**Product**
A mobile 3D scanning cell: a six-axis collaborative arm scans a part by laser, and the whole cell can be wheeled from room to room.

**Who needs it and why**
- Test labs, technical colleges and small foundries order it from our catalogue.
- They scan castings and machined parts by hand today, slowly and with uneven results.
- They have no robot engineer and no room for a fenced cell.

**Volume and price**
- 100 cells a year.
- Premium product: accuracy and safety come before cost, but tooling must suit the volume.

**Targets**
- Typical part: an engine casting about 200 mm long, scanned on all sides but its underside in one setting.
- Largest part: 450 mm across and 75 kg.
- Arm: 7 kg payload, at least 850 mm reach to the tool face, joints up to 180°/s, positions repeated within 0.05 mm.
- Other tools must fit: ISO 9409-1-50-4-M6.
- Work surface 800 to 1000 mm above the floor.
- Passes lengthwise through an 800 mm doorway, ready to travel. At most 275 kg.
- The operator follows the scan and teaches the arm at the cell.
- Storage for 10 kg of hand tools, up to 300 mm long.

**Safety and surroundings**
- People work beside the moving arm; contact limits to ISO/TS 15066.
- One emergency stop halts all powered motion. The arm must not sink when power fails.
- A 50 N snag on an outside cable or hose does no damage.
- Workshop air, 10 to 35 °C, some dust.
- One 230 V, 16 A socket; 2.7 kW at most.

**How we make things**
We have a general machine and fabrication shop with an assembly bench. Outside firms offer casting, moulding, forging, printing, sheet work, extrusion, gears, coating and electronics.

---

## Seeing round a casting

The scanner's two cameras stand 218 mm apart and turn in 17°, so their axes cross 109 / tan 17° = 357 mm ahead of the hoods. From there to the wrist's centre is 729 mm. An arm alone would have to stand beyond the part to see its far side. With a 450 mm part 604 mm from the arm, looking down at 45°, the wrist would be 604 + 225 + 515 = 1344 mm out. A turntable brings each side round instead. For the 200 mm casting, a view from 45° aside and 45° above puts the wrist's centre about 600 mm from the shoulder.

Links of 490 and 360 mm cover that. With 127 mm to the tool face and a wrist 150 mm beside the forearm, reach is √(977² + 150²) = 988 mm.

## One base under arm and turntable

A separate arm stand and table would need calibrating to each other after every move. Here both bolt to one 12 mm aluminium worktop, 1200 × 700 mm, with its top 900 mm above the floor. The platter is 510 mm across.

The worktop rests on a welded frame of 40 × 40 × 3 steel tube. Under the arm, a 12 mm steel plate takes four M8 screws on a 170 mm circle. At the shoulder's 400 N·m peak, with the arm leaning straight over one screw, the opposite one takes at most 400 / 0.17 = 2.4 kN. Two dowels bring the foot back to its place after service.

Tipping is worst toward the rear, where the castors stand 275 mm from the middle. The cabinet without its arm weighs an estimated 190 kg and resists with 190 × 9.81 × 0.275 = 513 N·m. The outstretched arm brings an estimated 174. That is at rest: a hard stop also pushes at shoulder height, 1136 mm up, and its moment must still be worked out.

## Six axes, three drive sizes

The payload alone puts 7 × 9.81 × 0.977 = 67 N·m on the shoulder. Links, scanner and payload together bring estimated holding torques, still to be tested, of 174 N·m at J2, 69 at J3, 25 at J4 and 16 at J5.

Planetary gears with one arcminute of play would let the tool move 0.29 mm at full reach, against 0.05 allowed. I choose hollow strain wave gears with a ratio of 101. At 78 % efficiency, the 2.4, 1.2 and 0.42 N·m motors give 189, 95 and 33 N·m. The axes are rated at 178 for J1 and J2, 87 for J3 and 31 for the rest. One size smaller fails at both J2 and J3.

J1 lifts nothing on a level floor, but its bearing takes J2's tilting moment, so it shares J2's drive. J6 could hold 7 kg at 31 / 68.7 = 0.45 m off its axis.

Every drive has a spring-applied brake. Even without gear friction, J2's holds 3.5 × 101 = 354 N·m, twice the load. A 20-bit ring reads the output itself; one count is 6 µm at full reach. Torque sensors in the gears let the controller feel contact.

## Two cartridges in each cast elbow

Motor, brake, encoders and gear form a cartridge that is built on the bench. Shoulder, elbow and wrist housings hold two each, with one drive board under a cover. A drive in every link would need six housings and more boards.

Milling the shoulder from solid would start with a 154 × 165 × 250 mm block of 17 kg and leave an undercut room inside. The five hollow links are therefore sand-cast in A356 round cores, mostly with 4 mm walls, and milled only at seats and cover faces. Between its hubs the upper arm is a tube about 86 × 102 mm with 4.5 mm walls. J2's peak torque bends it to about 14 MPa, so stiffness matters more than strength there.

Covers carry no load and are printed in nylon powder, which needs no mould at 100 a year. Cut off along its slanted joint, a cover would thin out to an edge of 26° at the shoulder and elbow and 45° at the forearm, which can cut a hand. These three therefore end 1 mm thick.

Foot, upper arm and forearm are held to each gear's output by sixteen screws. Friction carries the torque: at J2's peak each M5 needs 400 / (16 × 0.05 × 0.15) = 3.3 kN. A dowel only sets the angle.

## Wires inside, scanner lead outside

Power, bus and stop lines run through the hollow shafts from board to board. The wrist's lined bore is 12 mm, too small for the scanner's 15 mm plug. Its lead therefore runs in a 28 mm conduit outside, held on the upper arm, the elbow and a bracket at the tool. The price is travel: J1, J4, J5 and J6 keep within about ±90° in this cell.

In the shoulder, each motor bridge loses about 4 W. An aluminium heat bridge takes it to the casting at an estimated 4 K/W, a rise of 16 K.

## A scanner that can be gripped

Cameras held in the plastic housing would shift when it is clamped. The cameras and projector sit on a 4 mm aluminium frame instead, with a milled beam inside the scanner's waist. The beam stands 0.15 mm from the shell above and below, so the clamp's force soon reaches metal. A rubber sleeve spreads it.

## A cabinet from flat sheet

Skins, panel, doors and drawers are laser-cut mild steel, folded or rolled where needed, and powder-coated. Left as cut, sheet edges can cut a hand, so every sheet is deburred and its edges are rounded before it is folded. Pressing would need dies for large pieces at low volume. Two drawers hold the tools. Front slots and two rear filter fans cool the electrics.

The castors, rated at 250 kg each, have feet that lift the cell off its wheels. A 15-inch touch display swings on a two-joint arm, and the teach pendant hangs on the left wall. Turntable stage, display, pendant, controller, computer, slides and castors are bought.

## Stopping without sinking

The pendant's stop opens two channels to a safety relay. It cuts the arm's 48 V, the brake feed and the gate feed, and takes torque from the turntable drive. Brake and gate feeds are separate from the motor rail, so a motor still turning cannot hold its brake open.

## Building and opening it

The frame is welded and coated first, then fitted with castors, electrics, worktop and stage. Cartridges go into their housings, and the arm is built from the foot outward. Wires are threaded with their plugs on, boards plugged in and covers closed. Scanner, conduit, monitor and panels follow. In service, the front panel pulls off four magnets, and two rear doors open on the rail units and on the sockets. The arm's three drive boards are reached by taking off a cover; the small tool board comes off with the tool flange.

## Check against the brief

**Met by size:** reach is 988 mm (850 asked), the platter 510 mm (450) and the work surface 900 mm high (800 to 1000). The tool face follows the ISO pattern, and nothing stands out of it: the 6 mm dowel that sets the scanner's angle is pressed into the scanner's post and slides 5 mm into the tool flange. Fixed in the face, it would stand out 8 mm, and a tool without the matching hole wouldn't fit. With the monitor folded and the mains plug out, the cell is 704 mm deep and passes the 800 mm doorway. Drawers are 397 mm wide inside, for 300 mm tools. Display and pendant serve the operator at the cell.

**Met on estimates, to be confirmed:** the cell weighs 225 to 241 kg, of 275 allowed. With the scanner still on, the 7 kg payload is held only with its centre near the tool face: J2 has 4 N·m to spare below its rating, or 58 mm of payload lever. Taking the scanner off frees about 2.3 × 9.81 × 1.1 = 25 N·m more.

**To be tested:** full scan coverage, 0.05 mm repeatability, contact limits, stopping, brake holding, temperatures at 35 °C and dust in the cabinet. 180°/s needs 3030 rpm at the motors, which must be proved on 48 V. At the planned 0.17 N·m per ampere, reckoned as DC, they give back 0.17 × 317 = 54 V, so the speed is missed unless windings with a lower constant are chosen. The supply is planned for 2.7 kW, or 11.7 A, but the bought units' 1500 + 350 + 400 + 240 = 2490 W leave only 210 W for losses; the total draw has to be calculated. The 75 kg load off centre and the drawers' 10 kg depend on bought bearings and slides. A 50 N snag bends the tool bracket to about 52 MPa; the bought hose holders, plugs and cable glands need a pull test. The castings' strength is also unproved.

**Not costed:** the whole cell.

**Weak spots:** the tool flange has eight M3 screws, which need 2.2 kN each at peak torque, so class 12.9 and a tightening torque must be specified. The monitor boom has only 0.1 mm a side in its sockets, tight for a coated tube; its ends must be masked. The servo drive relies on its rail clip when the cell is lifted, and still needs a screwed bracket.

design.py (build123d, millimetres) builds the pieces and their assembly, and ends with product, the parts list, where each made piece names the folder of its shop programs. Its other words: bodies: what moves as one, the first standing still; joins: how the copies of a body hold; joints: a tree, each at 0 in the pose drawn; stops: copies that meet at the end of a range; couples: gears, screws, belts and cables; cables: drawn only; order: each copy with the way it comes from, and how far; show: about six seconds of the product at work; carries: the load of its use; yearly: how many are made in a year; spec: the ratings, loads, sizes and flows of such a product; drives: what moves each axis; tools: tool points with their payload. Part 1 of 5:

FILE: design.py
"""Mobile 3D scanning cell: a six-axis collaborative arm with a laser scanner, and a turntable, on a steel cabinet."""
import math
from bisect import bisect
from functools import cache
from itertools import accumulate
from types import SimpleNamespace as Sizes

from build123d import *


# ---- Fits and threads
PITCH = {2: 0.4, 3: 0.5, 4: 0.7, 5: 0.8, 6: 1, 8: 1.25, 12: 1.5, 20: 1.5, 32: 1.5}
CLEAR = {3: 3.4, 4: 4.5, 5: 5.5, 6: 6.6, 8: 9}
PILOT_PLAY, SEAT_PLAY, GLUE_PLAY, BEARING_FIT, LIP_SQUEEZE = 0.06, 0.1, 0.06, 0.02, 0.5
LEAD_IN, DOWEL_PLAY, SLIDE_FIT = 0.5, 0.02, 0.02
CLINCH = {3: (4.2, 6.3, 1.5), 4: (5.4, 7.9, 2)}  # self-clinching nuts: hole, body, height
RIVET_NUT = {4: (6, 12), 6: (9, 15)}  # countersunk rivet nuts for a 3 mm wall: hole, length as set
NUT_SINK = 1  # their heads

# ---- Cabinet
TOP_W, TOP_D, TOP_T, TOP_R, TOP_Z = 1200, 700, 12, 50, 900
DECK_Z = TOP_Z - TOP_T
SKIN_T, SKIN_INSET, SKIN_Z = 1.5, 4, 110
SKIN_X, SKIN_Y, SKIN_R = TOP_W / 2 - SKIN_INSET, TOP_D / 2 - SKIN_INSET, TOP_R - SKIN_INSET
TUBE, TUBE_WALL, TUBE_R = 40, 3, 5  # frame
FRAME_X, FRAME_Y = 515, 275
CASTOR_H, CASTOR_PLATE, CASTOR_HOLES, CASTOR_PLATE_T = 82, 73, 58, 8
PAD, PAD_T = 100, 10
SILL_Z = CASTOR_H + PAD_T
FLOOR_Z, PLATE_T, BEND_R = SILL_Z + TUBE, 2, 2
POST_L = DECK_Z - TUBE - FLOOR_Z
CORNERS = [(x * FRAME_X, y * FRAME_Y) for y in (-1, 1) for x in (-1, 1)]
SIDE_SCREWS = (-FRAME_Y, 0, FRAME_Y)
TIE_Y = -105  # rail that carries the drawers' rear
CROSS_L, CROSS_Y, CROSS_X = FRAME_Y - TIE_Y - TUBE, (FRAME_Y + TIE_Y) / 2, -270
TOP_SCREWS = [(x, y) for x in (-FRAME_X, FRAME_X) for y in SIDE_SCREWS] + [(0, 0), (CROSS_X, 2 * CROSS_Y)]
SEAM = 2
STRIP_Z, STRIP_L = DECK_Z - TUBE_R - PLATE_T, 380  # strips between frame and skin
DRAWER_X, DRAWER_Z, FRONT_W, FRONT_H, FRONT_CUT, FRONT_R = 262, 777, 514, 102, (50, 62), 10
BOX_W, BOX_H, BOX_D, FRONT_T, DRAWER_TRAVEL = 400, 82, 255, 3, 180
SLIDE_L, SLIDE_H, SLIDE_T, SLIDE_SCREWS = 250, 45, 12.7, (30, 150)
HANGER_SCREWS, HANGER_L, HANGER_DROP = (120, 225), 260, 28
PANEL_W, PANEL_H, PANEL_Z, PANEL_LIP = 966, 402, 345, 16
SLOT_L, SLOT_W = 70, 10
SLOTS = [(x, z - PANEL_Z) for x in (-366, -122, 122, 366) for z in (231, 332)]
PULL_W, PULL_H, PULL_T, PULL_CUT, PULL_SCREWS = 113, 53, 5, (92, 34), 102
PANEL_PULLS = [(-248, 136), (248, 136)]
CATCH_H, CATCH_W, CATCH_X, CATCH_SCREWS, CATCH_BACK, CATCH_RAMP = 10, 44, 380, 30, 30, (5, 2)
STRIKE_H, PANEL_PLAY = 12, 1.5  # tabs on the panel's lips that the magnets hold, and its play between the catches
SHELF_Z, SHELF_LIP = PANEL_Z + PANEL_H / 2 + PANEL_PLAY + CATCH_H, 25
SHELF_WAYS, WAY_D = [(-430, 230), (430, 230)], 70
DOOR_W, DOOR_H, DOOR_LEVELS, DOOR_LAP = 900, 280, (705, 285), 20  # rear doors, to the rail and to the sockets of controller and computer
KEYHOLE_D, KEYHOLE_DROP, DOOR_PULLS = 6.5, 6, [(-248, 40), (248, 40)]  # a door hangs on its upper screws
DOOR_SCREWS = [(x * (DOOR_W - DOOR_LAP) / 2, z * (DOOR_H - DOOR_LAP) / 2) for x in (-1, 0, 1) for z in (-1, 1)]
FAN, FAN_HOLES, FAN_T, FANS = 120, 105, 25, [(-220, 490), (220, 490)]
INLET, INLET_CUT, INLET_SCREWS = (-400, 480), (34, 60), 46
MOUNT_W, MOUNT_H, MOUNT_FOOT, MOUNT_Y = 760, 250, 30, 110
RAIL_L, RAIL_Z, RAIL_SCREWS, EARTH_AT = 740, 140, (-360, 0, 360), (0, 205)
# Rail units: place along the rail, width, height, depth, grams
RAIL_UNITS = {"Breaker": (320, 36, 85, 70, 240), "Mains filter": (270, 45, 90, 75, 450), "Servo drive": (195, 55, 160, 135, 1000), "Power supply": (110, 50, 125, 115, 600),
              "Terminal block": (45, 50, 60, 45, 150), "Safety relay": (-50, 23, 100, 115, 200), "PLC": (-150, 110, 100, 75, 420), "Network switch": (-260, 30, 110, 80, 250)}
CONTROLLER, CONTROLLER_AT = (420, 350, 230), (-220, -40)
COMPUTER, COMPUTER_AT = (330, 350, 180), (220, -40)
FLOOR_WAYS, FLOOR_GLAND = [(-565, -200), (-565, 200)], 32  # wide enough for the cables' plugs
DOOR_STUD, PANEL_STUD, STUD_FLANGE = (-60, -60), (366, 12), 1.5  # earth studs, masked against the powder coat
ARM_X, ARM_Y, ARM_PLATE_T = (CROSS_X - FRAME_X) / 2, 88, 12
ARM_PLATE = FRAME_X + CROSS_X - TUBE
HOSE_D, HOSE_WAY, HOSE_WAY_D, HOSE_SPARE = 28, (-385, 222), 34, 290  # the conduit slides in its grommet, with spare length below for J1 and J2
LEAD_LOOP, LEAD_Z = [(-405, 20), (-470, 20)], SHELF_Z + 24  # the scanner's lead follows the conduit out of a loop on the shelf
PENDANT_AT, PENDANT_LEAN, PENDANT = (-SKIN_X, -95, 305), 9, (190, 290, 22)
HANK_AT, HANK, HANK_TURNS, HANK_RISE = (-515, 0), (120, 290), 4, 7  # the pendant's spare lead lies inside, on the cabinet's floor, and is drawn out through its slackened gland
HOOK_W, HOOK_BACK, HOOK_OUT, HOOK_LIP, HOOK_R = 70, 60, 30, 36, 3
HOOK_TIP, HOOK_TAPER, HOOK_MOUTH = 54, 16, (21, 33, 88, 14)  # the lip's taper, and the flare of the pendant's slot: from, to, width, height

# ---- Turntable
TABLE_X, PLATTER_D, PLATTER_T, PLATTER_TOP = 205, 510, 12, 45
STAGE, STAGE_H, STAGE_HOLES, STAGE_WAY, STAGE_PILOT, STAGE_PCD = 165, 22, 140, 100, 40, 100  # its holes and pilots

# ---- Monitor and its arm
SWIVEL_AT, SWIVEL_D, SWIVEL_TURN, MONITOR_TURN = (646, -250, 903), 70, 22, -20
WALL_PLATE, WALL_SCREWS, WALL_DROP, WALL_WAY, SWIVEL_RANGE = (100, 60), (84, 42), 47, (13, 20, 30), 60
BOOM, BOOM_W, BOOM_H, BOOM_WALL, BOOM_R, BOOM_RISE, SOCKET, SOCKET_DEPTH = 300, 40, 50, 3, 5, 40, 98, 55
COUPLING_H, COUPLING_SCREWS = 29, 44
CASE_W, CASE_H, CASE_D, CASE_RIM, CASE_WALL, CASE_RECESS, CASE_WAY, CORNER_PROUD, CORNER_R = 460, 320, 80, 30, 3, 8, 24, 1, 3
BEZEL, DISPLAY_CUT, DISPLAY_SCREWS = (388, 248, 6), (360, 220), (374, 200)
BACK_SCREWS = [(x * (CASE_W - CASE_RIM) / 2, z * (CASE_H / 2 - 2 * CASE_RIM)) for x in (-1, 1) for z in (-1, 1)]
GRIP_OUT, GRIP_D, GRIP_WALL, GRIP_L, GRIP_Y, LUG_H, LUG_D, LUG_T, LUG_BORE = 44, 13, 2, 246, -20, 36, 20, 12, 13

# ---- Arm: links, and the angles at which they stand
SHOULDER_H, UPPER_L, FORE_L, WRIST_OFFSET, FLANGE_L = 236, 490, 360, 150, 127
J1, J2, J3, J5 = -6, 23, 40, 113.5
GAP, SEAL_SEAT, WALL, RIM_T, COVER_WALL, BLEND = 1, 3, 4, 8, 2.5, 5
RATIO, STANDOFF_PCD, ENCODER_GAP, BOARD_T = 101, 48, 5, 1.6
BOARD_D, BOARD_WAY, BOARD_STANDOFF, WRIST_STANDOFF, TIE_HOLE = 76, 16, 15, 65, (-6, 11, 2.7)  # a cable tie through its hole holds the harness to the board
LEAD_NOTCH, SENSOR_WAY, SEAT_TAP, STUD_L, LINER_WALL, SPOT_FACE = 6, 3, 10.5, 5, 0.5, 1.5
SUPPLY_PLUG, BUS_PLUG, MOTOR_PLUG, BRAKE_PLUG, ENCODER_PLUG, TORQUE_PLUG = (6, -30.5), (29, -10.5), (32, 3), (28.5, 16.5), (9.5, 31), (20.5, 24.5)  # on the drive board, one each side
TOOL_PLUG, FET_ROW, FET_X = (0, 16), 7, (17.4, 24.8)  # the tool board's outlet, and each bridge's transistors under the board
SINK_X, SINK_W, SINK_SLOT, SINK_GAP, SINK_T, SINK_SCREW = (13, 36, 43, 53), (22, 32), 16, 3.5, 5, (48, 12, 7)  # heat bridge: tongue, yoke and legs
SINK_R, GAP_PAD = 5.5, (15, 20, 3)
SPRING_ROOM, SEAL_W, TAIL_BEARING_W, TAIL_BEARING_IN, KEY, KEY_SEAT = 1.2, 4, 4, 4, (6, 3, 3), 1.8  # parallel key to DIN 6885
CODE_RING_W, CODE_GAP, CODE_SCREW, CORD, CORD_GROOVE = (4, 3.7), 0.8, (2, 3), 1, (1.4, 0.8)


def drive(**sizes):
    """The sizes of one drive cartridge; z runs from the face that it is seated on toward its output."""
    d = Sizes(**sizes)
    d.ring_z, d.gear_z = d.flange + d.ring, d.flange + d.gear_l
    d.out_z = d.gear_z + d.out_t
    d.can_z = -6 - d.stator_l
    d.shield_z = d.can_z - 10
    d.brake_z = d.shield_z - d.brake_l
    d.reader_z = d.brake_z - ENCODER_GAP - BOARD_T
    d.tail_z = d.reader_z - CODE_GAP - CODE_RING_W[1]
    d.shaft_z = d.reader_z + BOARD_T + CODE_GAP
    d.rear_z = d.can_z - d.bearing[2]
    d.key_z = d.shield_z - 1 - KEY[0] / 2
    d.spot_d = d.out_pcd + 2 * d.screw + 1
    d.dowel_l = 4 * d.screw
    d.shield_pcd, d.brake_pcd = (d.can + d.stator) / 2, max(d.brake - 8, STANDOFF_PCD)
    return d


# Hollow strain wave gears of sizes 32, 25 and 17 and what drives them; groove: diameter and width to DIN 471; lip: shaft and outside of the seal; cords: bores of the gear's O-rings
LARGE = drive(size=32, gear_d=142, gear_l=44, ring=23, out_d=110, pitch_d=81, ring_pcd=132, out_pcd=100, screw=5, cam_bore=36, flange=8, out_t=6, skirt=37, plate=12, way=40, seal=146,
              can=114, stator=100, stator_bore=60, stator_l=30, bearing=(40, 52, 7), bearing_name="6808", groove=(37.5, 1.85), brake=84, brake_l=18, tail=34.6, bore=27, front_bore=30,
              tube=25, tube_bore=22, tail_bearing=(32, "6705"), lip=(35, 42), cords=(114, 86), code_d=41,
              screws=(40, 30, 30), press=0.055, lead=2, rated=178, peak=400, motor_nm=2.4, brake_nm=3.5, grams=(1350, 1150, 400, 820, 210, 430))
MEDIUM = drive(size=25, gear_d=110, gear_l=37, ring=19, out_d=85, pitch_d=64, ring_pcd=102, out_pcd=77, screw=4, cam_bore=34, flange=7, out_t=5, skirt=31, plate=9, way=36, seal=114,
               can=88, stator=76, stator_bore=46, stator_l=26, bearing=(35, 47, 7), bearing_name="6807", groove=(33, 1.6), brake=72, brake_l=16, tail=34.6, bore=27, front_bore=27,
               tube=25, tube_bore=22, tail_bearing=(32, "6705"), lip=(32, 42), cords=(89, 68), code_d=41,
               screws=(35, 25, 25), press=0.05, lead=1.7, rated=87, peak=204, motor_nm=1.2, brake_nm=1.4, grams=(600, 520, 190, 410, 70, 280))
SMALL = drive(size=17, gear_d=80, gear_l=32, ring=15, out_d=60, pitch_d=43, ring_pcd=74, out_pcd=54, screw=3, cam_bore=24, flange=6, out_t=4, skirt=25, plate=8, way=44, seal=94,
              can=65, stator=52, stator_bore=35, stator_l=18, bearing=(25, 37, 7), bearing_name="6805", groove=(23.9, 1.3), brake=56, brake_l=12, tail=24.6, bore=17, front_bore=17,
              tube=15, tube_bore=13, tail_bearing=(21, "6702"), lip=(22, 28), cords=(65, 46), code_d=32,
              screws=(30, 20, 20), press=0.04, lead=1.3, rated=31, peak=70, motor_nm=0.42, brake_nm=0.5, grams=(250, 230, 80, 130, 27, 140))
SEAT_ANGLES = [a for a in range(0, 360, 30) if a % 90]
GEAR_ANGLES, SHIELD_ANGLES = (0, 90, 180, 270), (45, 135, 225, 315)
OUT_ANGLES = [22.5 * k for k in range(16)]
STANDOFF_ANGLES, BRAKE_ANGLES, DOWEL_ANGLE = (90, 210, 330), (30, 150, 270), OUT_ANGLES[1] / 2
LINK_DOWEL_ANGLE = -DOWEL_ANGLE  # as the link sees it, which faces the drive's output
DOWEL_PRESS, DOWEL_OUT = 0.02, 5  # the output flange's dowel, m6: how far its hole is reamed under size, and how far it stands out toward the gear
GEAR_DOWEL_PLAY, GEAR_DOWEL_DEPTH = 0.1, 6  # the gear is ordered with a clearance hole for that dowel
CLOCK_ANGLE, CLOCK_D, CLOCK_L, CLOCK_OUT = 15, 3, 10, 4  # the dowel that lets a cartridge into its casting one way only

# Elbow-shaped castings: a leg along -Z with a round head, a barrel along +Y, and a cover on a slanted plane.
# flow: radii along the leg; opening: below, above and beside the cover plane's middle; screws: across and up that plane.
SHOULDER = Sizes(r=77, flow=[(0, 77)], leg=173, barrel_r=75, barrel=88, leg_drive=LARGE, barrel_drive=LARGE, leg_seat=136, barrel_seat=51, tilt=26, lift=20, opening=(110, 60, 60),
                 screws=[(0, -124), (43, -90), (63, -33), (60, 30), (0, 67)])
ELBOW = Sizes(r=60, flow=[(0, 60), (34, 56), (68, 51.5)], leg=150, barrel_r=59, barrel=88, leg_drive=SMALL, barrel_drive=MEDIUM, leg_seat=125, barrel_seat=57, tilt=26, lift=12, opening=(71, 48, 46),
              screws=[(0, -77), (31, -58), (48, -20), (47, 23), (0, 53)])
WRIST = Sizes(r=51.5, flow=[(0, 51.5)], leg=80, barrel_r=50, barrel=95, leg_drive=SMALL, barrel_drive=SMALL, leg_seat=75, barrel_seat=70, tilt=45, lift=-2, opening=(61, 61, 40),
              screws=[(0, -67), (47, -10)])
FOREARM = Sizes(r=51.5, flow=[(0, 51.5), (50, 49), (110, 47), (160, 48), (195, 50.5)], leg=FORE_L - ELBOW.leg - GAP, barrel_r=50, barrel=WRIST_OFFSET - WRIST.barrel - GAP,
                leg_drive=SMALL, barrel_drive=SMALL, leg_seat=None, barrel_seat=None, tilt=45, lift=8, opening=(49, 49, 38), screws=[(0, -55), (44, 0), (0, 55)])
COVER_FLOOR, COVER_BOSS, COVER_SINK, COVER_TAP, COVER_EDGE = 3, 9, 6.2, 7, 1
CAP_D, CAP_H, CAP_R, CAP_RING, CAP_RING_T = 86, 70, 9, (53, 74), 7

# Upper arm, rows of: along, front, back, half width
HUB_Y = SHOULDER.barrel + GAP
UPPER_ROWS = [(5, 112, 196, 64), (45, 104, 198, 65), (85, 108, 198, 60), (140, 113, 198, 55), (190, 112, 198, 53), (235, 112, 198, 53), (330, 107, 194, 52), (410, 101, 187, 51), (450, 98, 184, 51), (485, 104, 182, 50)]
UPPER_FULL, UPPER_WALL, UPPER_BLEND = 2.6, 4.5, 4
UPPER_HUBS = [Sizes(z=0, r=75, back=204, back_r=68, opening=112, lid_pcd=123, drive=LARGE), Sizes(z=UPPER_L, r=59, back=190, back_r=55, opening=88, lid_pcd=98, drive=MEDIUM)]
LID_H, LID_ANGLES = 10, (45, 135, 225, 315)

FOOT_D, FOOT_RIM, FOOT_WAIST, FOOT_ROOM, FOOT_PCD, FOOT_POCKET, FOOT_SEAT = 192, 13, 54, 140, 170, 15, 10
FOOT_H, FOOT_ANGLES = SHOULDER_H - SHOULDER.leg - GAP, (45, 135, 225, 315)
FOOT_PORTS, PORT_Z, PORT_R, PORT_FLAT = ((105, 20), (15, 12)), 16, 81, 26  # angle and thread of the supply socket and the I/O socket
FOOT_DOWEL, FOOT_DOWEL_L, FOOT_DOWEL_ANGLES, FOOT_DOWEL_SLOT = 8, 20, (0, 180), 2  # one dowel in a hole and one in a slot, on bare metal

# Tool flange to ISO 9409-1-50-4-M6
TOOL_D, TOOL_BOSS, TOOL_PCD, TOOL_PILOT, TOOL_PILOT_L, TOOL_DOWEL, TOOL_ANGLES = 102, 63, 50, 31.5, 6.5, 6, (45, 135, 225, 315)
TOOL_RING_END, TOOL_BORE, TOOL_FLOOR, TOOL_DOWEL_ANGLE, TOOL_DOWEL_IN = 6.5, 90, 15.5, 90, 5  # the post's dowel slides so far into the tool flange
TOOL_SEAM, TOOL_MARK = (14, 0.7, 0.4), (225, 3, 3)  # the groove round its ring: height, width, depth; its zero mark: angle, width, length
TOOL_BOARD, TOOL_BOARD_ANGLES, TOOL_BOARD_SPAN, TOOL_SPACER = (32, 44), (28, 152), (5, 175), 2
TOOL_BOARD_PLUGS, TOOL_BOARD_WIRES = (17, 163), (4.5, 2)  # side-entry plugs, which pass under J6's screw heads: their angles; how far out and how high their wires leave
TOOL_WAY, TOOL_SCREW_ANGLES, TOOL_CHANNEL = 24, OUT_ANGLES[1::2], (10, 2.5, 38)
TOOL_PORT_ANGLE, TOOL_PORT_Z, TOOL_PORT_PITCH = 45, 22, 1  # M8 x 1, for a socket to IEC 61076-2-104
POST_D, POST_FLANGE, POST_END, POST_SPIGOT, POST_SPIGOT_L, POST_FLAT = 32, 9, 250, 20, 16, (8, 9, 1.5)
BRACKET_OUT, BRACKET_UP, BRACKET_W, BRACKET_HOLE, BRACKET_T, BRACKET_R = 80, 33, 50, 20, 3, 4
BAND_AT, ELBOW_BAND_AT, ELBOW_BAND_TURN, BAND_W, BAND_T, LINER_W, LINER_T, SADDLE, HOLDER_OUT = 212, 88, -62, 14, 0.8, 24, 3, 7, 30

# ---- Scanner: X along it, Z up the post, from the middle of its waist
WAIST_AT, WAIST, WAIST_R, SHELL_WALL, SHELL_EDGE, SHELL_CORNER = 297, 46, 10, 2.5, 7, 9
LEFT_HEAD = [(-140, 47), (-153, 17), (-123, -75), (-44, -51), (-60, 30), (-84, 56)]
RIGHT_HEAD = [(155, 33), (122, 18), (117, -51), (192, -74), (214, 5), (190, 33)]
LASER_POD = [(37, 22), (41, -65), (89, -65), (96, -53), (135, -53), (135, 22)]
HEAD_T, POD_T, KEYPAD = 68, 58, (73, 50, 30, 30)
LENS_MID, BASELINE, LENS_Z, TOE_IN = 37, 218, -75, 17
HOOD_D, HOOD_L, HOOD_NECK, HOOD_BORE, HOOD_MOUTH = 58, 15, 42, 34, 50
CAMERA, CAMERA_AT, CAMERA_SCREWS = 29, 73, 20
LASER_AT, LASER, LASER_SCREWS, WINDOW = (66, -38), (26, 44), 24, (30, 24)
HUB_BOARD_AT, HUB_BOARD, HUB_BOARD_SCREWS = (-104, 29), (46, 18), 38
OPTIC_T = 4  # optical frame
OPTIC_FRAME = [(-132, 0), (-106, -26), (-72, -26), (-58, -12), (52, -12), (52, -56), (80, -56), (86, -12), (136, -12), (146, -26), (180, -26), (201, -4), (201, 8), (190, 13), (-66, 13), (-80, 38), (-130, 38)]
SHELL_SCREWS = {-1: [(-124, 8), (-65, 0)], 1: [(52, 0), (108, 0), (194, 2)]}
RIM_SCREWS = {-1: [(-145, 15), (-109, -80)], 1: [(206, 4), (183, -80)]}
FACETS = {"left": [(1, 16, 18), (3, 20, 14)], "right": [(1, 18, 14), (3, 16, 18)]}  # on a head's two faces: along which side, how wide, how steep
# The beam that joins the camera heads and takes the clamp's force: its ends, height and depth, its saddle's half length and ramp, its screws and its slots
BEAM_X, BEAM_H, BEAM_D, BEAM_SADDLE, BEAM_SCREWS, BEAM_SLOTS = (-73, 145), 24, 26.5, (25, 9), (-54, -20, 20, 41, 97, 138), [(-37, 22), (0, 28), (74, 32), (124, 18)]
BEAM_SLOT_W, BEAM_PLAY, BOSS_D = 14, 0.15, 9
SCANNER_PLUG = (-121, 50)
CLAMP_X, CLAMP_TOP, CLAMP_BOTTOM, CLAMP_NOTCH, CLAMP_TAPER = 34, 47, -36, 7.5, (20, -6)
CLAMP_WALL, CLAMP_SCREWS = 8, [(-24, 32), (24, 32)]
CLAMP_SQUEEZE, CLAMP_PLAY, CLAMP_TRAVEL, CLAMP_MOUTH = 0.3, 0.1, 1.8, 1  # the screw presses the sleeve so far in at each jaw; let out, it leaves the scanner free
SLEEVE_W, SLEEVE_T, SHOE_W = 40, 2.5, 28  # rubber round the waist, and the shoe that the thumb screw presses on it


# ================================================================ Sketches and features that many pieces share
UP, DOWN = (Align.CENTER, Align.CENTER, Align.MIN), (Align.CENTER, Align.CENTER, Align.MAX)
CUT, FLIP = Mode.SUBTRACT, Rot(180, 0, 0)
TO_FRONT, TO_BACK, TO_RIGHT, TO_LEFT = Rot(90, 0, 0), Rot(-90, 0, 0), Rot(0, 90, 0), Rot(0, -90, 0)


def polar(d, angle):
    return d / 2 * math.cos(math.radians(angle)), d / 2 * math.sin(math.radians(angle))


def circle_of(d, angles, z=0, turn=Location()):
    return [Pos(*polar(d, a), z) * turn for a in angles]


def oblong(w, h=None):
    return [(x * w / 2, y * (h or w) / 2) for y in (-1, 1) for x in (-1, 1)]


def chamfered(corners):
    """The points of an outline whose corners are (x, y) or (x, y, chamfer)."""
    points = []
    for before, corner, after in zip([corners[-1], *corners], corners, [*corners[1:], corners[0]]):
        here = Vector(corner[:2])
        sides = [here + (Vector(other[:2]) - here).normalized() * corner[2] for other in (before, after)] if corner[2:] else [here]
        points += [(round(p.X, 4), round(p.Y, 4)) for p in sides]
    return points


def outline(corners, radius=0, plane=Plane.XY, grow=0):
    with BuildSketch(plane) as sketch:
        points = chamfered(corners)
        turn = sum(a[0] * b[1] - b[0] * a[1] for a, b in zip(points, points[1:] + points[:1]))
        Polygon(*(points if turn > 0 else points[::-1]), align=None)
        if grow:
            offset(amount=grow, kind=Kind.INTERSECTION)
        if radius:
            fillet(sketch.vertices(), radius)
    return sketch.sketch


def section_of(corners):
    """Half the section of a round piece, from corners (radius, z)."""
    return outline(corners, plane=Plane.XZ)


def ring_section(bore, outside, z0, z1):
    return section_of([(bore / 2, z0), (outside / 2, z0), (outside / 2, z1), (bore / 2, z1)])


def folded(path, thickness, radius, plane):
    """The section of a bent sheet, from the corners of its outer face, which turns left at each bend."""
    ways = [(Vector(b) - Vector(a)).normalized() for a, b in zip(path, path[1:])]
    left = [Vector(-w.Y, w.X) for w in ways]
    inner = [Vector(p) + (a + b) * (thickness / (1 + a.dot(b))) for p, a, b in zip(path, [left[0], *left], [*left, left[-1]])]
    with BuildSketch(plane) as sketch:
        Polygon(*path, *[(p.X, p.Y) for p in reversed(inner)], align=None)
        for corners, r in ((inner[1:-1], radius), (path[1:-1], radius + thickness)):
            fillet([sketch.vertices().sort_by_distance(Vector(c))[0] for c in corners], r)
    return sketch.sketch


def drill(places, d, depth):
    """Holes that go in along -Z of each place."""
    with Locations(*places):
        Cylinder(d / 2, depth, align=DOWN, mode=CUT)


def tap(places, d, depth):
    """Blind tapped holes, drilled three pitches deeper than the thread."""
    drill(places, d, depth)
    drill(places, d - PITCH[d], depth + 3 * PITCH[d])


def rivet_nut_holes(places, d):
    hole = RIVET_NUT[d][0]
    drill(places, hole, TUBE_WALL)
    with Locations(*places):
        Cone(hole / 2, hole / 2 + NUT_SINK, NUT_SINK, align=DOWN, mode=CUT)


def countersink(places, d, depth):
    """Holes for ISO 10642 screws."""
    drill(places, CLEAR[d], depth)
    with Locations(*places):
        Cone(d / 2, 1.12 * d, 0.62 * d, align=DOWN, mode=CUT)


def block(x, y, z, mode=Mode.ADD):
    """A box between two values on each axis."""
    with Locations((sum(x) / 2, sum(y) / 2, sum(z) / 2)):
        Box(*(abs(b - a) for a, b in (x, y, z)), mode=mode)


def threads(places, d, depth, male=False, pitch=None):
    return [{"male": male, "d": d, "pitch": pitch or PITCH[d], "from": list(at.position), "to": list((at * Pos(0, 0, -depth)).position)} for at in places]


def turned(corners):
    with BuildPart() as piece:
        revolve(section_of(corners), Axis.Z)
    return piece.part


def plain_ring(bore, outside, z0, z1):
    with BuildPart() as ring:
        revolve(ring_section(bore, outside, z0, z1), Axis.Z)
    return ring.part


def oval(z, y0, y1, half, grow=0):
    """The upper arm's section at z: a full oval, parted at x = 0, with draft to both sides."""
    y, deep, half, edges = (y0 + y1) / 2, (y1 - y0) / 2 + grow, half + grow, []
    for side in (1, -1):
        lean, turns = 0.03 * half, [k * math.pi / 400 for k in range(401)]
        rise = [abs(math.sin(t)) ** (2 / UPPER_FULL) if 0 < k < 400 else 0 for k, t in enumerate(turns)]
        fine = [Vector(side * half * r, y + (deep - lean * r) * math.copysign(abs(math.cos(t)) ** (2 / UPPER_FULL), math.cos(t)), z) for t, r in zip(turns, rise)]
        run = [0, *accumulate((b - a).length for a, b in zip(fine, fine[1:]))]
        spots = [(bisect(run, s := run[-1] * k / 12) - 1, s) for k in range(1, 12)]
        points = [fine[0], *(fine[i] + (fine[i + 1] - fine[i]) * ((s - run[i]) / (run[i + 1] - run[i])) for i, s in spots), fine[-1]]
        ways = [Vector(way * side * half, -lean, 0).normalized() * (run[-1] / 12) for way in (1, -1)]
        edges.append(Edge.make_spline(points, ways, parameters=list(range(13)), scale=False))
    return Face(Wire(edges))


def evenly(rows, count=25):
    """Rows at even steps, on curves that pass through the given ones and never overshoot them."""
    rates = [[(v - u) / (b[0] - a[0]) for u, v in zip(a, b)] for a, b in zip(rows, rows[1:])]
    slopes = [rates[0], *([2 * p * q / (p + q) if p * q > 0 else 0 for p, q in zip(a, b)] for a, b in zip(rates, rates[1:])), rates[-1]]
    out = []
    for i in range(count):
        at = rows[0][0] + i * (rows[-1][0] - rows[0][0]) / (count - 1)
        k = min(bisect([r[0] for r in rows], at), len(rows) - 1) - 1
        h = rows[k + 1][0] - rows[k][0]
        t = (at - rows[k][0]) / h
        out.append([(1 + 2 * t) * (1 - t) ** 2 * a + t * (1 - t) ** 2 * h * p + t * t * (3 - 2 * t) * b + t * t * (t - 1) * h * q for a, b, p, q in zip(rows[k], rows[k + 1], slopes[k], slopes[k + 1])])
    return out


# ================================================================ Standard parts
@cache
def make_screw(standard, d, length):
    head = {"ISO4762": {3: 5.5, 4: 7, 5: 8.5, 6: 10, 8: 13}, "ISO7380": {3: 5.7, 4: 7.6, 5: 9.5, 6: 10.5}, "TAPPING": {2.9: 5.5}}.get(standard, {}).get(d, 0) / 2
    top = {"ISO4762": [(d / 2, 0), (head, 0), (head, d, 0.1 * d), (0, d)], "ISO10642": [(d / 2, -0.62 * d), (1.12 * d, 0), (0, 0)], "ISO4026": [(d / 2, 0), (0, 0)],
           "ISO7380": [(d / 2, 0), (head, 0), (head, 0.08 * d), (0.9 * head, 0.22 * d), (0.4 * head, 0.55 * d), (0, 0.55 * d)],
           "TAPPING": [(d / 2, 0), (head, 0), (head, 1.4), (1.8, 2.4), (0, 2.4)], "ISO4017": [(d / 2, 0), (0, 0)]}[standard]
    with BuildPart() as screw:
        revolve(section_of([(0, -length), (d / 2, -length, 0.1 * d), *top]), Axis.Z)
        if standard == "ISO4017":
            with BuildSketch():
                RegularPolygon(5, 6, major_radius=False)
            extrude(amount=4)
        elif standard != "TAPPING":
            with BuildSketch(Plane.XY.offset(top[-1][1])):
                RegularPolygon({"ISO4762": 0.4, "ISO4026": 0.25}.get(standard, 0.32) * d, 6, major_radius=False)
            extrude(amount=-0.4 * d, mode=CUT)
    return screw.part


def make_nut(d, flats, height):
    with BuildPart() as nut:
        with BuildSketch():
            RegularPolygon(flats / 2, 6, major_radius=False)
            Circle(d / 2, mode=CUT)
        extrude(amount=height)
    return nut.part


def make_lock_nut():
    with BuildPart() as nut:
        add(make_nut(5, 8, 4.7))
        revolve(section_of([(2.5, 4.7), (3.75, 4.7), (3.2, 6.2), (2.5, 6.2)]), Axis.Z)
    return nut.part


def make_clinch_nut(d):
    hole, body, height = CLINCH[d]
    return turned([(d / 2, -0.9), (hole / 2, -0.9), (hole / 2, 0), (body / 2, 0), (body / 2, height), (d / 2, height)])


def rivet_nut_thread(d):
    return [Pos(0, 0, 1.5 * d - RIVET_NUT[d][1])], d, 1.5 * d


def make_rivet_nut(d):
    """As set: its head flush in the wall, its shank folded out behind it."""
    r, length = RIVET_NUT[d][0] / 2, RIVET_NUT[d][1]
    return turned([(r - 0.6, 0), (r + NUT_SINK, 0), (r, -NUT_SINK), (r, -TUBE_WALL), (r + 1.2, -TUBE_WALL), (r + 1.2, -TUBE_WALL - 1.2), (r, -TUBE_WALL - 1.2), (r, -length), (d / 2, -length),
                   (d / 2, 1.5 * d - length), (r - 0.6, 1.5 * d - length)])


def make_earth_stud():
    return turned([(0, 0), (6, 0), (6, STUD_FLANGE), (2.5, STUD_FLANGE), (2.5, 12, 0.4), (0, 12)])


@cache
def make_dowel(d, length):
    return turned([(0, 0), (d / 2, 0, 0.1 * d), (d / 2, length, 0.1 * d), (0, length)])


@cache
def make_standoff(length):
    """Steel hexagon standoff M3, with its stud below z = 0."""
    with BuildPart() as standoff:
        with BuildSketch():
            RegularPolygon(2.5, 6, major_radius=False)
        extrude(amount=length)
        Cylinder(1.5, STUD_L, align=DOWN)
        drill([Pos(0, 0, length)], 3, min(length - 0.5, 6))
    return standoff.part


def make_gland(d, length, bore):
    """Cable gland or round socket, its thread toward -Z."""
    with BuildPart() as gland:
        revolve(section_of([(bore / 2, -8), (d / 2, -8), (d / 2, 0), (0.48 * d, 5.5), (0.66 * d, 5.5), (0.66 * d, length, 0.18 * d), (bore / 2, length)]), Axis.Z)
        with BuildSketch():
            RegularPolygon((d + 3) / 2, 6, major_radius=False)
            Circle(bore / 2, mode=CUT)
        extrude(amount=3.5)
    return gland.part


def make_o_ring(bore):
    with BuildPart() as ring:
        Torus((bore + CORD) / 2, CORD / 2)
    return ring.part


def make_key():
    with BuildPart() as key:
        with BuildSketch():
            SlotOverall(*KEY[:2])
        extrude(amount=KEY[2])
    return key.part


# ================================================================ Drive cartridges
def motor_housing_section(d):
    """The front bearing slides in its seat, against a wave spring."""
    seat, can, stator, pilot, lip = (d.bearing[1] + BEARING_FIT) / 2, (d.can - SEAT_PLAY) / 2, d.stator / 2, (d.pitch_d - 1 - PILOT_PLAY) / 2, d.bearing[2] - 3 + SPRING_ROOM
    return [(seat - 1.5, d.flange + 1.5), (pilot, d.flange + 1.5, 0.4), (pilot, d.flange), (d.gear_d / 2, d.flange, LEAD_IN), (d.gear_d / 2, 0, LEAD_IN), (can, 0), (can, d.can_z, LEAD_IN),
            (stator, d.can_z, LEAD_IN), (stator, -7), (stator - 1.5, -7), (stator - 1.5, -3), (seat, -3, LEAD_IN), (seat, lip), (seat - 1.5, lip)]


def motor_housing(d):
    with BuildPart() as housing:
        revolve(section_of(motor_housing_section(d)), Axis.Z)
        drill(circle_of(d.ring_pcd, SEAT_ANGLES, d.flange), CLEAR[d.screw], d.flange)
        drill(circle_of(d.ring_pcd, GEAR_ANGLES, d.flange), d.screw, d.flange)
        drill(circle_of(d.ring_pcd, [CLOCK_ANGLE], d.flange), CLOCK_D, d.flange)
        # The torque sensor's lead runs through the wall, and is potted there
        drill(circle_of(d.shield_pcd, [0], d.flange), SENSOR_WAY, d.flange - d.can_z)
        tap(circle_of(d.shield_pcd, SHIELD_ANGLES, d.can_z, FLIP), 3, 7)
    return housing.part


def end_shield_section(d):
    """The rear bearing is the fixed one: it is held between the shield's lip and the brake's spigot."""
    seat, spigot, rim = (d.bearing[1] + BEARING_FIT) / 2, (d.stator - PILOT_PLAY) / 2, d.can / 2 - 0.25
    return [(seat - 1.5, d.can_z + 1.5), (spigot, d.can_z + 1.5, 0.4), (spigot, d.can_z), (rim, d.can_z, 0.3), (rim, d.shield_z, LEAD_IN), (seat, d.shield_z, LEAD_IN), (seat, d.can_z), (seat - 1.5, d.can_z)]


def sink_holes(d):
    """Where the shoulder's two heat bridges are screwed to an end shield."""
    return [Pos(side * SINK_SCREW[0], MOTOR_PLUG[1] + y * SINK_SCREW[1], d.shield_z) * FLIP for side in (-1, 1) for y in (-1, 1)]


def lead_radius(d):
    """Where the motor's lead leaves the winding, through a notch in the end shield."""
    return d.stator / 2 - 3


def end_shield(d):
    with BuildPart() as shield:
        revolve(section_of(end_shield_section(d)), Axis.Z)
        drill(circle_of(d.shield_pcd, SHIELD_ANGLES, d.shield_z, FLIP), CLEAR[3], 10)
        with BuildSketch(Plane.XY.offset(d.shield_z)):
            for angle in SHIELD_ANGLES:
                with Locations(polar(d.shield_pcd + 10, angle)):
                    SlotCenterToCenter(10, 6.4, rotation=angle)
        extrude(amount=3.5, mode=CUT)
        drill(circle_of(d.brake_pcd, BRAKE_ANGLES, d.shield_z, FLIP), 3, 11.5)
        if d is LARGE:
            tap(sink_holes(d), 3, 7)
        with BuildSketch(Plane.XY.offset(d.shield_z)):
            with Locations((lead_radius(d) + 10, 0)):
                SlotCenterToCenter(20, LEAD_NOTCH + 0.4)
        extrude(amount=11.5, mode=CUT)
    return shield.part


def rotor_shaft_section(d):
    """From the front: the seal's hardened track, the seats of wave generator, bearings and magnets, and the tail for the brake's hub, with the wire tube's bearing inside it."""
    seat, cam, tail, front, nose = d.bearing[0] / 2 + 0.005, (d.cam_bore + d.press) / 2, (d.tail - SLIDE_FIT) / 2, d.gear_z - 7, d.gear_z - 1.5
    pocket, floor = (d.tail_bearing[0] - 0.01) / 2, d.shaft_z + TAIL_BEARING_IN + TAIL_BEARING_W
    relief = [(d.bore / 2, d.can_z + 10), (d.front_bore / 2, d.can_z + 13)] if d.front_bore > d.bore else []
    return [*relief, (d.front_bore / 2, nose), (d.lip[0] / 2, nose, LEAD_IN), (d.lip[0] / 2, front), (cam, front, 0.3), (cam, d.flange + 2), (seat, d.flange + 2, 0.2), (seat, -3), (seat + 1.5, -3), (seat + 1.5, -4),
            (seat + 3, -4), (seat + 3, -7), (seat + 1.5, -7), (seat + 1.5, d.can_z, 0.3), (seat, d.can_z), (seat, d.shield_z), (tail, d.shield_z - 0.4), (tail, d.shaft_z, 0.3), (pocket, d.shaft_z, 0.3),
            (pocket, floor), (pocket - 0.8, floor), (pocket - 0.8, floor + 0.5), (d.bore / 2, floor + 0.5)]


def key_at(d):
    """The floor of the shaft's keyseat."""
    return Pos(d.tail / 2 - KEY_SEAT, 0, d.key_z) * TO_RIGHT


def rotor_shaft(d):
    with BuildPart() as shaft:
        revolve(section_of(rotor_shaft_section(d)), Axis.Z)
        revolve(ring_section(d.groove[0], d.stator_bore, d.rear_z - d.groove[1], d.rear_z), Axis.Z, mode=CUT)
        with BuildSketch(Plane(key_at(d))):
            SlotOverall(*KEY[:2])
        extrude(amount=KEY[2], mode=CUT)
    return shaft.part


def output_flange_section(d):
    rim, spigot, seal, tube = (d.out_d - SEAT_PLAY) / 2, (d.pitch_d + 1 - PILOT_PLAY) / 2, d.lip[1] / 2, (d.tube + GLUE_PLAY) / 2
    return [(d.tube_bore / 2, d.out_z, 0.3), (rim, d.out_z, LEAD_IN), (rim, d.gear_z, 0.3), (spigot, d.gear_z), (spigot, d.gear_z - 2, LEAD_IN), (seal + 3, d.gear_z - 2), (seal + 3, d.gear_z - 2 - SEAL_W, LEAD_IN),
            (seal, d.gear_z - 2 - SEAL_W, LEAD_IN), (seal, d.gear_z - 2), (seal - 1.5, d.gear_z - 2), (seal - 1.5, d.gear_z - 1), (tube, d.gear_z - 1, 0.3), (tube, d.out_z - 1), (d.tube_bore / 2, d.out_z - 1)]


def output_flange(d):
    """Its spigot centres it. Its dowel is pressed in on the bench and stands out of both faces, to clock it on the gear and the link on it."""
    with BuildPart() as flange:
        revolve(section_of(output_flange_section(d)), Axis.Z)
        drill(circle_of(d.out_pcd, OUT_ANGLES, d.out_z), CLEAR[d.screw], d.out_t)
        drill(circle_of(d.out_pcd, [DOWEL_ANGLE], d.out_z), d.screw - DOWEL_PRESS, d.out_t)
    return flange.part


def wire_tube_section(d, stock=0):
    """Ground outside, so that it slides in its tail bearing."""
    r = (d.tube - SLIDE_FIT) / 2 + stock
    return [(d.tube_bore / 2, d.out_z - 1), (r, d.out_z - 1, 0.3 + stock), (r, d.tail_z, 0.3 + stock), (d.tube_bore / 2, d.tail_z)]


def make_motor_housing_32(): return motor_housing(LARGE)
def make_motor_housing_25(): return motor_housing(MEDIUM)
def make_motor_housing_17(): return motor_housing(SMALL)
def make_end_shield_32(): return end_shield(LARGE)
def make_end_shield_25(): return end_shield(MEDIUM)
def make_end_shield_17(): return end_shield(SMALL)
def make_rotor_shaft_32(): return rotor_shaft(LARGE)
def make_rotor_shaft_25(): return rotor_shaft(MEDIUM)
def make_rotor_shaft_17(): return rotor_shaft(SMALL)
def make_output_flange_32(): return output_flange(LARGE)
def make_output_flange_25(): return output_flange(MEDIUM)
def make_output_flange_17(): return output_flange(SMALL)
def make_wire_tube_32(): return turned(wire_tube_section(LARGE))
def make_wire_tube_25(): return turned(wire_tube_section(MEDIUM))
def make_wire_tube_17(): return turned(wire_tube_section(SMALL))


def race(d, play):
    """The crossed rollers' track between the gear's two rings."""
    r, z = d.out_d / 2 + play, d.flange + d.ring / 2 + 1
    return [(r, z - 3 - play), (r + 2, z - 3 - play), (r + 2, z + 3 + play), (r, z + 3 + play)]


def cord_groove(bore, z, way):
    """The groove for an O-ring in one of the gear's faces."""
    return ring_section(bore + CORD - CORD_GROOVE[0], bore + CORD + CORD_GROOVE[0], *sorted((z, z + way * CORD_GROOVE[1])))


def make_flexspline(d):
    """The gear's fixed part: hat-shaped flexspline, with the torque sensor's gauges on its diaphragm, on the outer ring of the crossed roller bearing."""
    cup, ring = d.pitch_d / 2, d.out_d / 2 + 0.05
    with BuildPart() as part:
        revolve(section_of([(cup - 0.5, d.flange), (d.gear_d / 2, d.flange), (d.gear_d / 2, d.ring_z, LEAD_IN), (ring, d.ring_z), *race(d, 0.05)[::-1], (ring, d.flange + 1), (cup, d.flange + 1),
                            (cup, d.gear_z - 5), (cup - 0.5, d.gear_z - 5)]), Axis.Z)
        revolve(cord_groove(d.cords[0], d.flange, 1), Axis.Z, mode=CUT)
        drill(circle_of(d.ring_pcd, [*SEAT_ANGLES, *GEAR_ANGLES], d.ring_z), CLEAR[d.screw], d.ring)
    return part.part


def spline_holes(d):
    return circle_of(d.out_pcd, OUT_ANGLES, d.gear_z), d.screw, 14


def make_circular_spline(d):
    """The gear's output: circular spline on the inner ring of the crossed roller bearing."""
    with BuildPart() as part:
        revolve(section_of([(d.pitch_d / 2 + 0.5, d.flange + 2), (d.out_d / 2, d.flange + 2), *race(d, 0)[:2], *race(d, 0)[2:], (d.out_d / 2, d.ring_z + 1), (d.out_d / 2 - 0.2, d.ring_z + 1),
                            (d.out_d / 2 - 0.2, d.gear_z), (d.pitch_d / 2 + 0.5, d.gear_z, 0.3)]), Axis.Z)
        revolve(cord_groove(d.cords[1], d.gear_z, -1), Axis.Z, mode=CUT)
        drill(*spline_holes(d))
        drill(circle_of(d.out_pcd, [DOWEL_ANGLE], d.gear_z), d.screw + GEAR_DOWEL_PLAY, GEAR_DOWEL_DEPTH)
    return part.part


def make_wave_generator(d):
    hub, cam, front = d.cam_bore / 2, d.pitch_d / 2 - 0.7, d.gear_z - 7
    return turned([(hub, d.flange + 2), (hub + 4, d.flange + 2), (hub + 4, front - d.size / 3), (cam, front - d.size / 3), (cam, front), (hub, front)])


def make_stator(d):
    bore, stack, end = d.stator_bore / 2, (d.stator - GLUE_PLAY) / 2, -4 - d.stator_l
    return turned([(bore + 1, -4), (stack - 2, -4, 1), (stack - 2, -7), (stack, -7), (stack, end + 3), (stack - 2, end + 3), (stack - 2, end, 1), (bore + 1, end), (bore + 1, end + 3), (bore, end + 3), (bore, -7), (bore + 1, -7)])


def make_rotor(d):
    return plain_ring(d.bearing[0] + 3 + GLUE_PLAY, d.stator_bore - 1, -1 - d.stator_l, -7)


def make_inner_ring(d):
    bore, width = d.bearing[0] / 2, d.bearing[2]
    return turned([(bore, 0), (bore + 1.9, 0), (bore + 1.9, 2.48), (bore + 1.2, 2.48), (bore + 1.2, width - 2.48), (bore + 1.9, width - 2.48), (bore + 1.9, width), (bore, width)])


def make_outer_ring(d):
    """The bearing's outer ring with its seals and the row of balls."""
    inner, outer, width = d.bearing[0] / 2 + 1.95, d.bearing[1] / 2, d.bearing[2]
    return turned([(inner, 0.3), (outer - 1.9, 0.3), (outer - 1.9, 0), (outer, 0), (outer, width), (outer - 1.9, width), (outer - 1.9, width - 0.3), (inner, width - 0.3),
                   (inner, width - 2.5), (inner - 0.7, width - 2.5), (inner - 0.7, 2.5), (inner, 2.5)])


def make_tail_inner_ring(d):
    bore, width = d.tube / 2, TAIL_BEARING_W
    return turned([(bore, 0), (bore + 0.9, 0), (bore + 0.9, 1.28), (bore + 0.6, 1.28), (bore + 0.6, width - 1.28), (bore + 0.9, width - 1.28), (bore + 0.9, width), (bore, width)])


def make_tail_outer_ring(d):
    inner, outer, width = d.tube / 2 + 0.95, d.tail_bearing[0] / 2, TAIL_BEARING_W
    return turned([(inner, 0.2), (outer - 0.9, 0.2), (outer - 0.9, 0), (outer, 0), (outer, width), (outer - 0.9, width), (outer - 0.9, width - 0.2), (inner, width - 0.2),
                   (inner, width - 1.3), (inner - 0.3, width - 1.3), (inner - 0.3, 1.3), (inner, 1.3)])


def make_wave_spring(d):
    return plain_ring(d.bearing[1] - 3.6, d.bearing[1] - 0.4, d.bearing[2] - 3, d.bearing[2] - 3 + SPRING_ROOM)

def make_retaining_ring(d):
    with BuildPart() as ring:
        revolve(ring_section(d.groove[0], d.bearing[0] + 3, d.rear_z - d.groove[1] + 0.1, d.rear_z), Axis.Z, 345)
    return ring.part


def make_shaft_seal(d):
    """Keeps the gear's grease out of the hollow shaft; its lip looks toward the wave generator."""
    shaft, outer, back = d.lip[0] / 2, d.lip[1] / 2, d.gear_z - 2
    mouth = back - SEAL_W
    return turned([(outer, back), (outer, mouth), (outer - 0.9, mouth), (outer - 0.9, back - 1), (shaft + 1.3, back - 1), (shaft + 0.8, mouth + 0.4), (shaft - 0.15, mouth + 0.9), (shaft + 0.6, back)])


def brake_holes(d):
    return circle_of(STANDOFF_PCD, STANDOFF_ANGLES, d.brake_z, FLIP), 3, STUD_L + 1


def make_brake(d):
    """Spring-applied brake: pressure plate, armature and magnet body round the disc. Its spigot centres it, and the encoder's reader with it, in the rear bearing's seat."""
    hub, disc, z, spigot = d.tail / 2 + 3.5, d.brake_pcd / 2 - 4, d.shield_z, d.bearing[1] / 2 - 0.01
    with BuildPart() as brake:
        revolve(section_of([(hub, z), (spigot - 1.8, z), (spigot - 1.8, d.rear_z), (spigot, d.rear_z, 0.3), (spigot, z), (d.brake / 2, z), (d.brake / 2, d.brake_z, LEAD_IN), (hub, d.brake_z),
                            (hub, z - 4.1), (disc, z - 4.1), (disc, z - 1.9), (hub, z - 1.9)]), Axis.Z)
        drill(circle_of(d.brake_pcd, BRAKE_ANGLES, d.brake_z, FLIP), CLEAR[3], d.brake_l)
        drill(circle_of(d.brake_pcd, BRAKE_ANGLES, d.brake_z, FLIP), 6, d.brake_l - 9)
        drill(*brake_holes(d))
    return brake.part


def make_brake_disc(d):
    """Its hub slides on the shaft's key, so that the disc floats and both of its faces grip."""
    bore, disc, z = d.tail / 2 + 0.01, d.brake_pcd / 2 - 4.5, d.shield_z
    with BuildPart() as part:
        revolve(section_of([(bore, z - 0.5, 0.3), (bore + 3, z - 0.5), (bore + 3, z - 2), (disc, z - 2), (disc, z - 4), (bore + 3, z - 4), (bore + 3, d.brake_z + 0.5), (bore, d.brake_z + 0.5)]), Axis.Z)
        block((0, bore + 1.4), (-KEY[1] / 2 - 0.01, KEY[1] / 2 + 0.01), (d.brake_z, z), CUT)
    return part.part


def code_rings(d):
    """Shaft, rear face and width of the motor's code ring and of the output's."""
    return (d.tail, d.shaft_z, CODE_RING_W[0]), (d.tube, d.tail_z, CODE_RING_W[1])


def code_screw_hole(d, shaft, z, width):
    return [Pos(0, -d.code_d / 2, z + width / 2) * TO_FRONT], CODE_SCREW[0], (d.code_d - shaft) / 2


def make_code_ring(d, shaft, z, width):
    """Held by a set screw, against a shim at the reader while that is tightened."""
    with BuildPart() as ring:
        revolve(ring_section(shaft, d.code_d, z, z + width), Axis.Z)
        drill(code_screw_hole(d, shaft, z, width)[0], CODE_SCREW[0], d.code_d / 2)
    return ring.part


def make_encoder_reader(d):
    with BuildPart() as reader:
        with BuildSketch(Plane.XY.offset(d.reader_z)):
            Circle(d.code_d / 2 + 4)
            for angle in STANDOFF_ANGLES:
                with Locations(polar(STANDOFF_PCD / 2, angle)):
                    SlotCenterToCenter(STANDOFF_PCD / 2, 8, rotation=angle)
            Circle(d.tube / 2 + 1, mode=CUT)
        extrude(amount=BOARD_T)
        drill(circle_of(STANDOFF_PCD, STANDOFF_ANGLES, d.reader_z + BOARD_T), 3.1, BOARD_T)
    return reader.part


def make_joint_seal(d):
    """Rubber ring in a housing's mouth; its lip runs on the next link's face at z = 0."""
    inner, outer, root = d.seal / 2 - 1.5, d.seal / 2, -GAP - 0.5
    return turned([(inner, -GAP - SEAL_SEAT), (outer, -GAP - SEAL_SEAT), (outer, root), (inner + 1, root), (outer, LIP_SQUEEZE), (outer - 1, LIP_SQUEEZE), (inner, root)])


def make_tube_liner(d):
    """Keeps the twisting wires off the edges of the wire tube and the output flange."""
    return plain_ring(d.tube_bore - 2 * LINER_WALL, d.tube_bore - GLUE_PLAY, d.tail_z, d.out_z)


def make_drive_board():
    with BuildPart() as board:
        with BuildSketch():
            Circle(BOARD_D / 2)
            Circle(BOARD_WAY / 2, mode=CUT)
        extrude(amount=BOARD_T)
        drill(circle_of(STANDOFF_PCD, STANDOFF_ANGLES, BOARD_T), 3.2, BOARD_T)
        drill([Pos(*TIE_HOLE[:2], BOARD_T)], TIE_HOLE[2], BOARD_T)
    return board.part


SINK_H = LARGE.shield_z - LARGE.reader_z + BOARD_STANDOFF - SINK_GAP
SINK_SCREWS = [(SINK_SCREW[0], y * SINK_SCREW[1]) for y in (-1, 1)]


def heat_bridge_outline():
    (tip, yoke, _, end), (tongue, legs) = SINK_X, SINK_W
    half = [(tip, -tongue / 2), (yoke - 5, -tongue / 2), (yoke, -legs / 2), (end, -legs / 2)]
    return outline(half + [(x, -y) for x, y in half[::-1]], SINK_R)


def make_heat_bridge():
    """Carries the heat of one of the shoulder's bridges to J2's end shield and so into the casting; its top is at z = 0, and the motor's lead passes between its legs."""
    with BuildPart() as bridge:
        extrude(heat_bridge_outline(), -SINK_H)
        block((0, SINK_X[2]), (-SINK_W[1], SINK_W[1]), (-SINK_H, -SINK_T), CUT)
        with BuildSketch():
            with Locations((SINK_X[2] - 1, 0)):
                RectangleRounded(2 * SINK_SLOT, SINK_SLOT, 5, align=(Align.MIN, Align.CENTER))
        extrude(amount=-SINK_H, mode=CUT)
        drill([Pos(*p) for p in SINK_SCREWS], CLEAR[3], SINK_H)
        drill([Pos(*p) for p in SINK_SCREWS], 6, SINK_SCREW[2])
    return bridge.part


def make_gap_pad():
    """At its free thickness; the transistors press it in by a sixth."""
    with BuildPart() as pad:
        Box(*GAP_PAD, align=UP)
    return pad.part


# ================================================================ Arm: housings, links and covers
def leg_at(distance):
    """A place on a casting's leg, its Z pointing out of the leg."""
    return Pos(0, 0, -distance) * FLIP


def barrel_at(distance):
    return Pos(0, distance, 0) * TO_BACK


def cover_plane(k, lift=0):
    normal = Vector(0, -math.cos(math.radians(k.tilt)), math.sin(math.radians(k.tilt)))
    return Plane(normal * (k.lift + lift), x_dir=(1, 0, 0), z_dir=normal)


def cover_screws(k):
    return [(side * x, y) for x, y in k.screws for side in ((-1, 1) if x else (1,))]


def leg_section(k, wall=0, end=None):
    r, end = k.r - wall, end or k.leg
    flow = [(radius - wall, -z) for z, radius in k.flow if z < end]
    with BuildSketch(Plane.XZ) as sketch:
        with BuildLine():
            CenterArc((0, 0), r, 0, 90)
            if flow[1:]:
                Spline(*flow, tangents=[(0, -1), (0, -1)])
            Polyline(flow[-1], (flow[-1][0], -end), (0, -end), (0, r))
        make_face()
    return sketch.sketch


def opening_of(k, lift=0):
    below, above, beside = k.opening
    with BuildSketch(cover_plane(k, lift)) as sketch:
        for reach, side in ((above, Align.MIN), (below, Align.MAX)):
            with BuildSketch(mode=Mode.PRIVATE) as half:
                Ellipse(beside, reach)
                Rectangle(2 * beside, reach, align=(Align.CENTER, side), mode=Mode.INTERSECT)
            add(half.sketch)
    return sketch.sketch


def recess_depth(d):
    return d.out_z - d.skirt - GAP


def collar_start(k, side):
    """How far from the head the solid ring begins that a drive, or a drive's output, is screwed to."""
    d, seat, end = (getattr(k, side + word) for word in ("_drive", "_seat", ""))
    return seat - 3 * d.screw - 2 if seat else end - recess_depth(d) - d.plate - SPOT_FACE


def casting_body(k, wall=0):
    """The outside of an elbow-shaped casting, or what lies within a wall of it."""
    with BuildPart() as body:
        revolve(leg_section(k, wall), Axis.Z)
        with Locations(TO_BACK):
            Cylinder(k.barrel_r - wall, k.barrel, align=UP, rotation=(0, 0, 90))
        if not wall:
            fillet([e for e in body.edges() if e.geom_type not in (GeomType.LINE, GeomType.CIRCLE) and e.center().Y > 1], BLEND)
    return body.part


def casting_room(k):
    """The cored room between the collars and the cover's rim; its corners have no radius"""
    with BuildPart() as room:
        revolve(leg_section(k, WALL, collar_start(k, "leg")), Axis.Z)
        with Locations(TO_BACK):
            Cylinder(k.barrel_r - WALL, collar_start(k, "barrel"), align=UP, rotation=(0, 0, 90))
        with Locations(barrel_at(collar_start(k, "barrel"))):
            Cylinder(k.barrel_r - 0.5, k.r, align=UP, rotation=(0, 0, 90), mode=CUT)
        if k is SHOULDER:
            with Locations((0, 0, -collar_start(k, "leg"))):
                Cylinder(LARGE.brake / 2 + 3, collar_start(k, "leg") - k.leg_seat - LARGE.brake_z + 3, align=UP, rotation=(0, 0, -90))
        split(bisect_by=cover_plane(k, -RIM_T), keep=Keep.BOTTOM)
        extrude(opening_of(k, -RIM_T), RIM_T + 1, dir=cover_plane(k).z_dir)
    return room.part


def drive_seat(mouth, d, depth):
    """Bores that take a drive cartridge whose flange lies depth below the mouth."""
    drill([mouth], d.seal, SEAL_SEAT)
    drill([mouth], d.gear_d + 1, depth)
    drill([mouth], d.can, depth + 3 * d.screw + 2)
    with Locations(mouth * Pos(0, 0, -depth)):
        Cone(d.can / 2, d.can / 2 + LEAD_IN, LEAD_IN, align=DOWN, mode=CUT)
    tap([mouth * at for at in circle_of(d.ring_pcd, SEAT_ANGLES, -depth)], d.screw, SEAT_TAP)
    drill([mouth * at for at in circle_of(d.ring_pcd, [CLOCK_ANGLE], -depth)], CLOCK_D + DOWEL_PLAY, CLOCK_OUT + 2)


def output_seat(mouth, d, cast=True):
    """The recess, cable way and holes by which a link is screwed to a drive's output; in a casting the screws' seat is faced too."""
    depth = recess_depth(d)
    drill([mouth], d.out_d, depth)
    drill([mouth], d.way, depth + d.plate)
    with Locations(mouth):
        Cone(d.out_d / 2, d.out_d / 2 + LEAD_IN, LEAD_IN, align=DOWN, mode=CUT)
    drill([mouth * at for at in circle_of(d.out_pcd, OUT_ANGLES, -depth)], CLEAR[d.screw], d.plate)
    drill([mouth * at for at in circle_of(d.out_pcd, [LINK_DOWEL_ANGLE], -depth)], d.screw + DOWEL_PLAY, d.plate)
    if cast:
        drill([mouth * Pos(0, 0, -depth - d.plate)], d.spot_d, SPOT_FACE + 1)


def seat_mouths(k):
    """The mouths of a casting's leg and barrel."""
    return leg_at(k.leg), barrel_at(k.barrel) * Rot(0, 0, 180)


def casting(k):
    leg, barrel = seat_mouths(k)
    with BuildPart() as housing:
        add(casting_body(k))
        split(bisect_by=cover_plane(k), keep=Keep.BOTTOM)
        add(casting_room(k), mode=CUT)
        if k.leg_seat:
            drive_seat(leg, k.leg_drive, k.leg - k.leg_seat)
            drive_seat(barrel, k.barrel_drive, k.barrel - k.barrel_seat)
        else:
            output_seat(leg_at(k.leg), k.leg_drive)
            output_seat(barrel_at(k.barrel), k.barrel_drive)
        tap([cover_plane(k).location * Pos(*p) for p in cover_screws(k)], 3, COVER_TAP)
    return housing.part


def cover(k):
    places = [cover_plane(k).location * Pos(*p) for p in cover_screws(k)]
    with BuildPart() as room:
        add(casting_body(k, COVER_WALL))
        with Locations(*places):
            Cylinder(COVER_BOSS / 2, 2 * k.r, mode=CUT)
    plane = cover_plane(k)
    with BuildPart() as lid:
        add(casting_body(k))
        # Its edge stands square on the joint, where the slanted cut alone would leave it sharp
        split(bisect_by=cover_plane(k, COVER_EDGE), keep=Keep.TOP)
        extrude(lid.faces().filter_by(Axis(plane.origin, plane.z_dir))[0], COVER_EDGE, dir=-plane.z_dir)
        add(room.part, mode=CUT)
        drill([at * FLIP for at in places], CLEAR[3], k.r)
        drill([at * Pos(0, 0, COVER_FLOOR) * FLIP for at in places], COVER_SINK, k.r)
    return lid.part


def make_shoulder_housing(): return casting(SHOULDER)
def make_elbow_housing(): return casting(ELBOW)
def make_wrist_housing(): return casting(WRIST)
def make_forearm(): return casting(FOREARM)
def make_shoulder_cover(): return cover(SHOULDER)
def make_elbow_cover(): return cover(ELBOW)
def make_forearm_cover(): return cover(FOREARM)


def make_wrist_cap():
    plane, r = cover_plane(WRIST), CAP_D / 2
    with BuildPart() as cap:
        with BuildSketch(plane):
            Ellipse(*CAP_RING)
        extrude(amount=CAP_RING_T)
        fillet(cap.faces().sort_by(Axis(plane.origin, plane.z_dir))[-1].edges(), 2)
        with Locations((0, 0, CAP_H)):
            Cylinder(r, 2 * CAP_H, align=DOWN)
        fillet(cap.edges().sort_by(Axis.Z)[-1], CAP_R)
        split(bisect_by=plane, keep=Keep.TOP)
        revolve(section_of([(0, -CAP_H), (r - COVER_WALL, -CAP_H), (r - COVER_WALL, CAP_H - COVER_WALL, CAP_R - 4), (0, CAP_H - COVER_WALL)]), Axis.Z, mode=CUT)
        drill([plane.location * Pos(*p, CAP_RING_T) for p in cover_screws(WRIST)], CLEAR[3], CAP_RING_T)
        drill([plane.location * Pos(*p, CAP_RING_T) for p in cover_screws(WRIST)], COVER_SINK, CAP_RING_T - COVER_FLOOR)
    return cap.part


def hub_at(hub, y):
    """A place on a hub's axis, its Z pointing to the back."""
    return Pos(0, y, hub.z) * TO_BACK


def hub_plate(hub):
    """The cored inner face of the plate that is screwed to a drive's output."""
    return HUB_Y + recess_depth(hub.drive) + hub.drive.plate + SPOT_FACE


def hub_radius(hub, y):
    return hub.r + (hub.back_r - hub.r) * (y - HUB_Y) / (hub.back - HUB_Y)
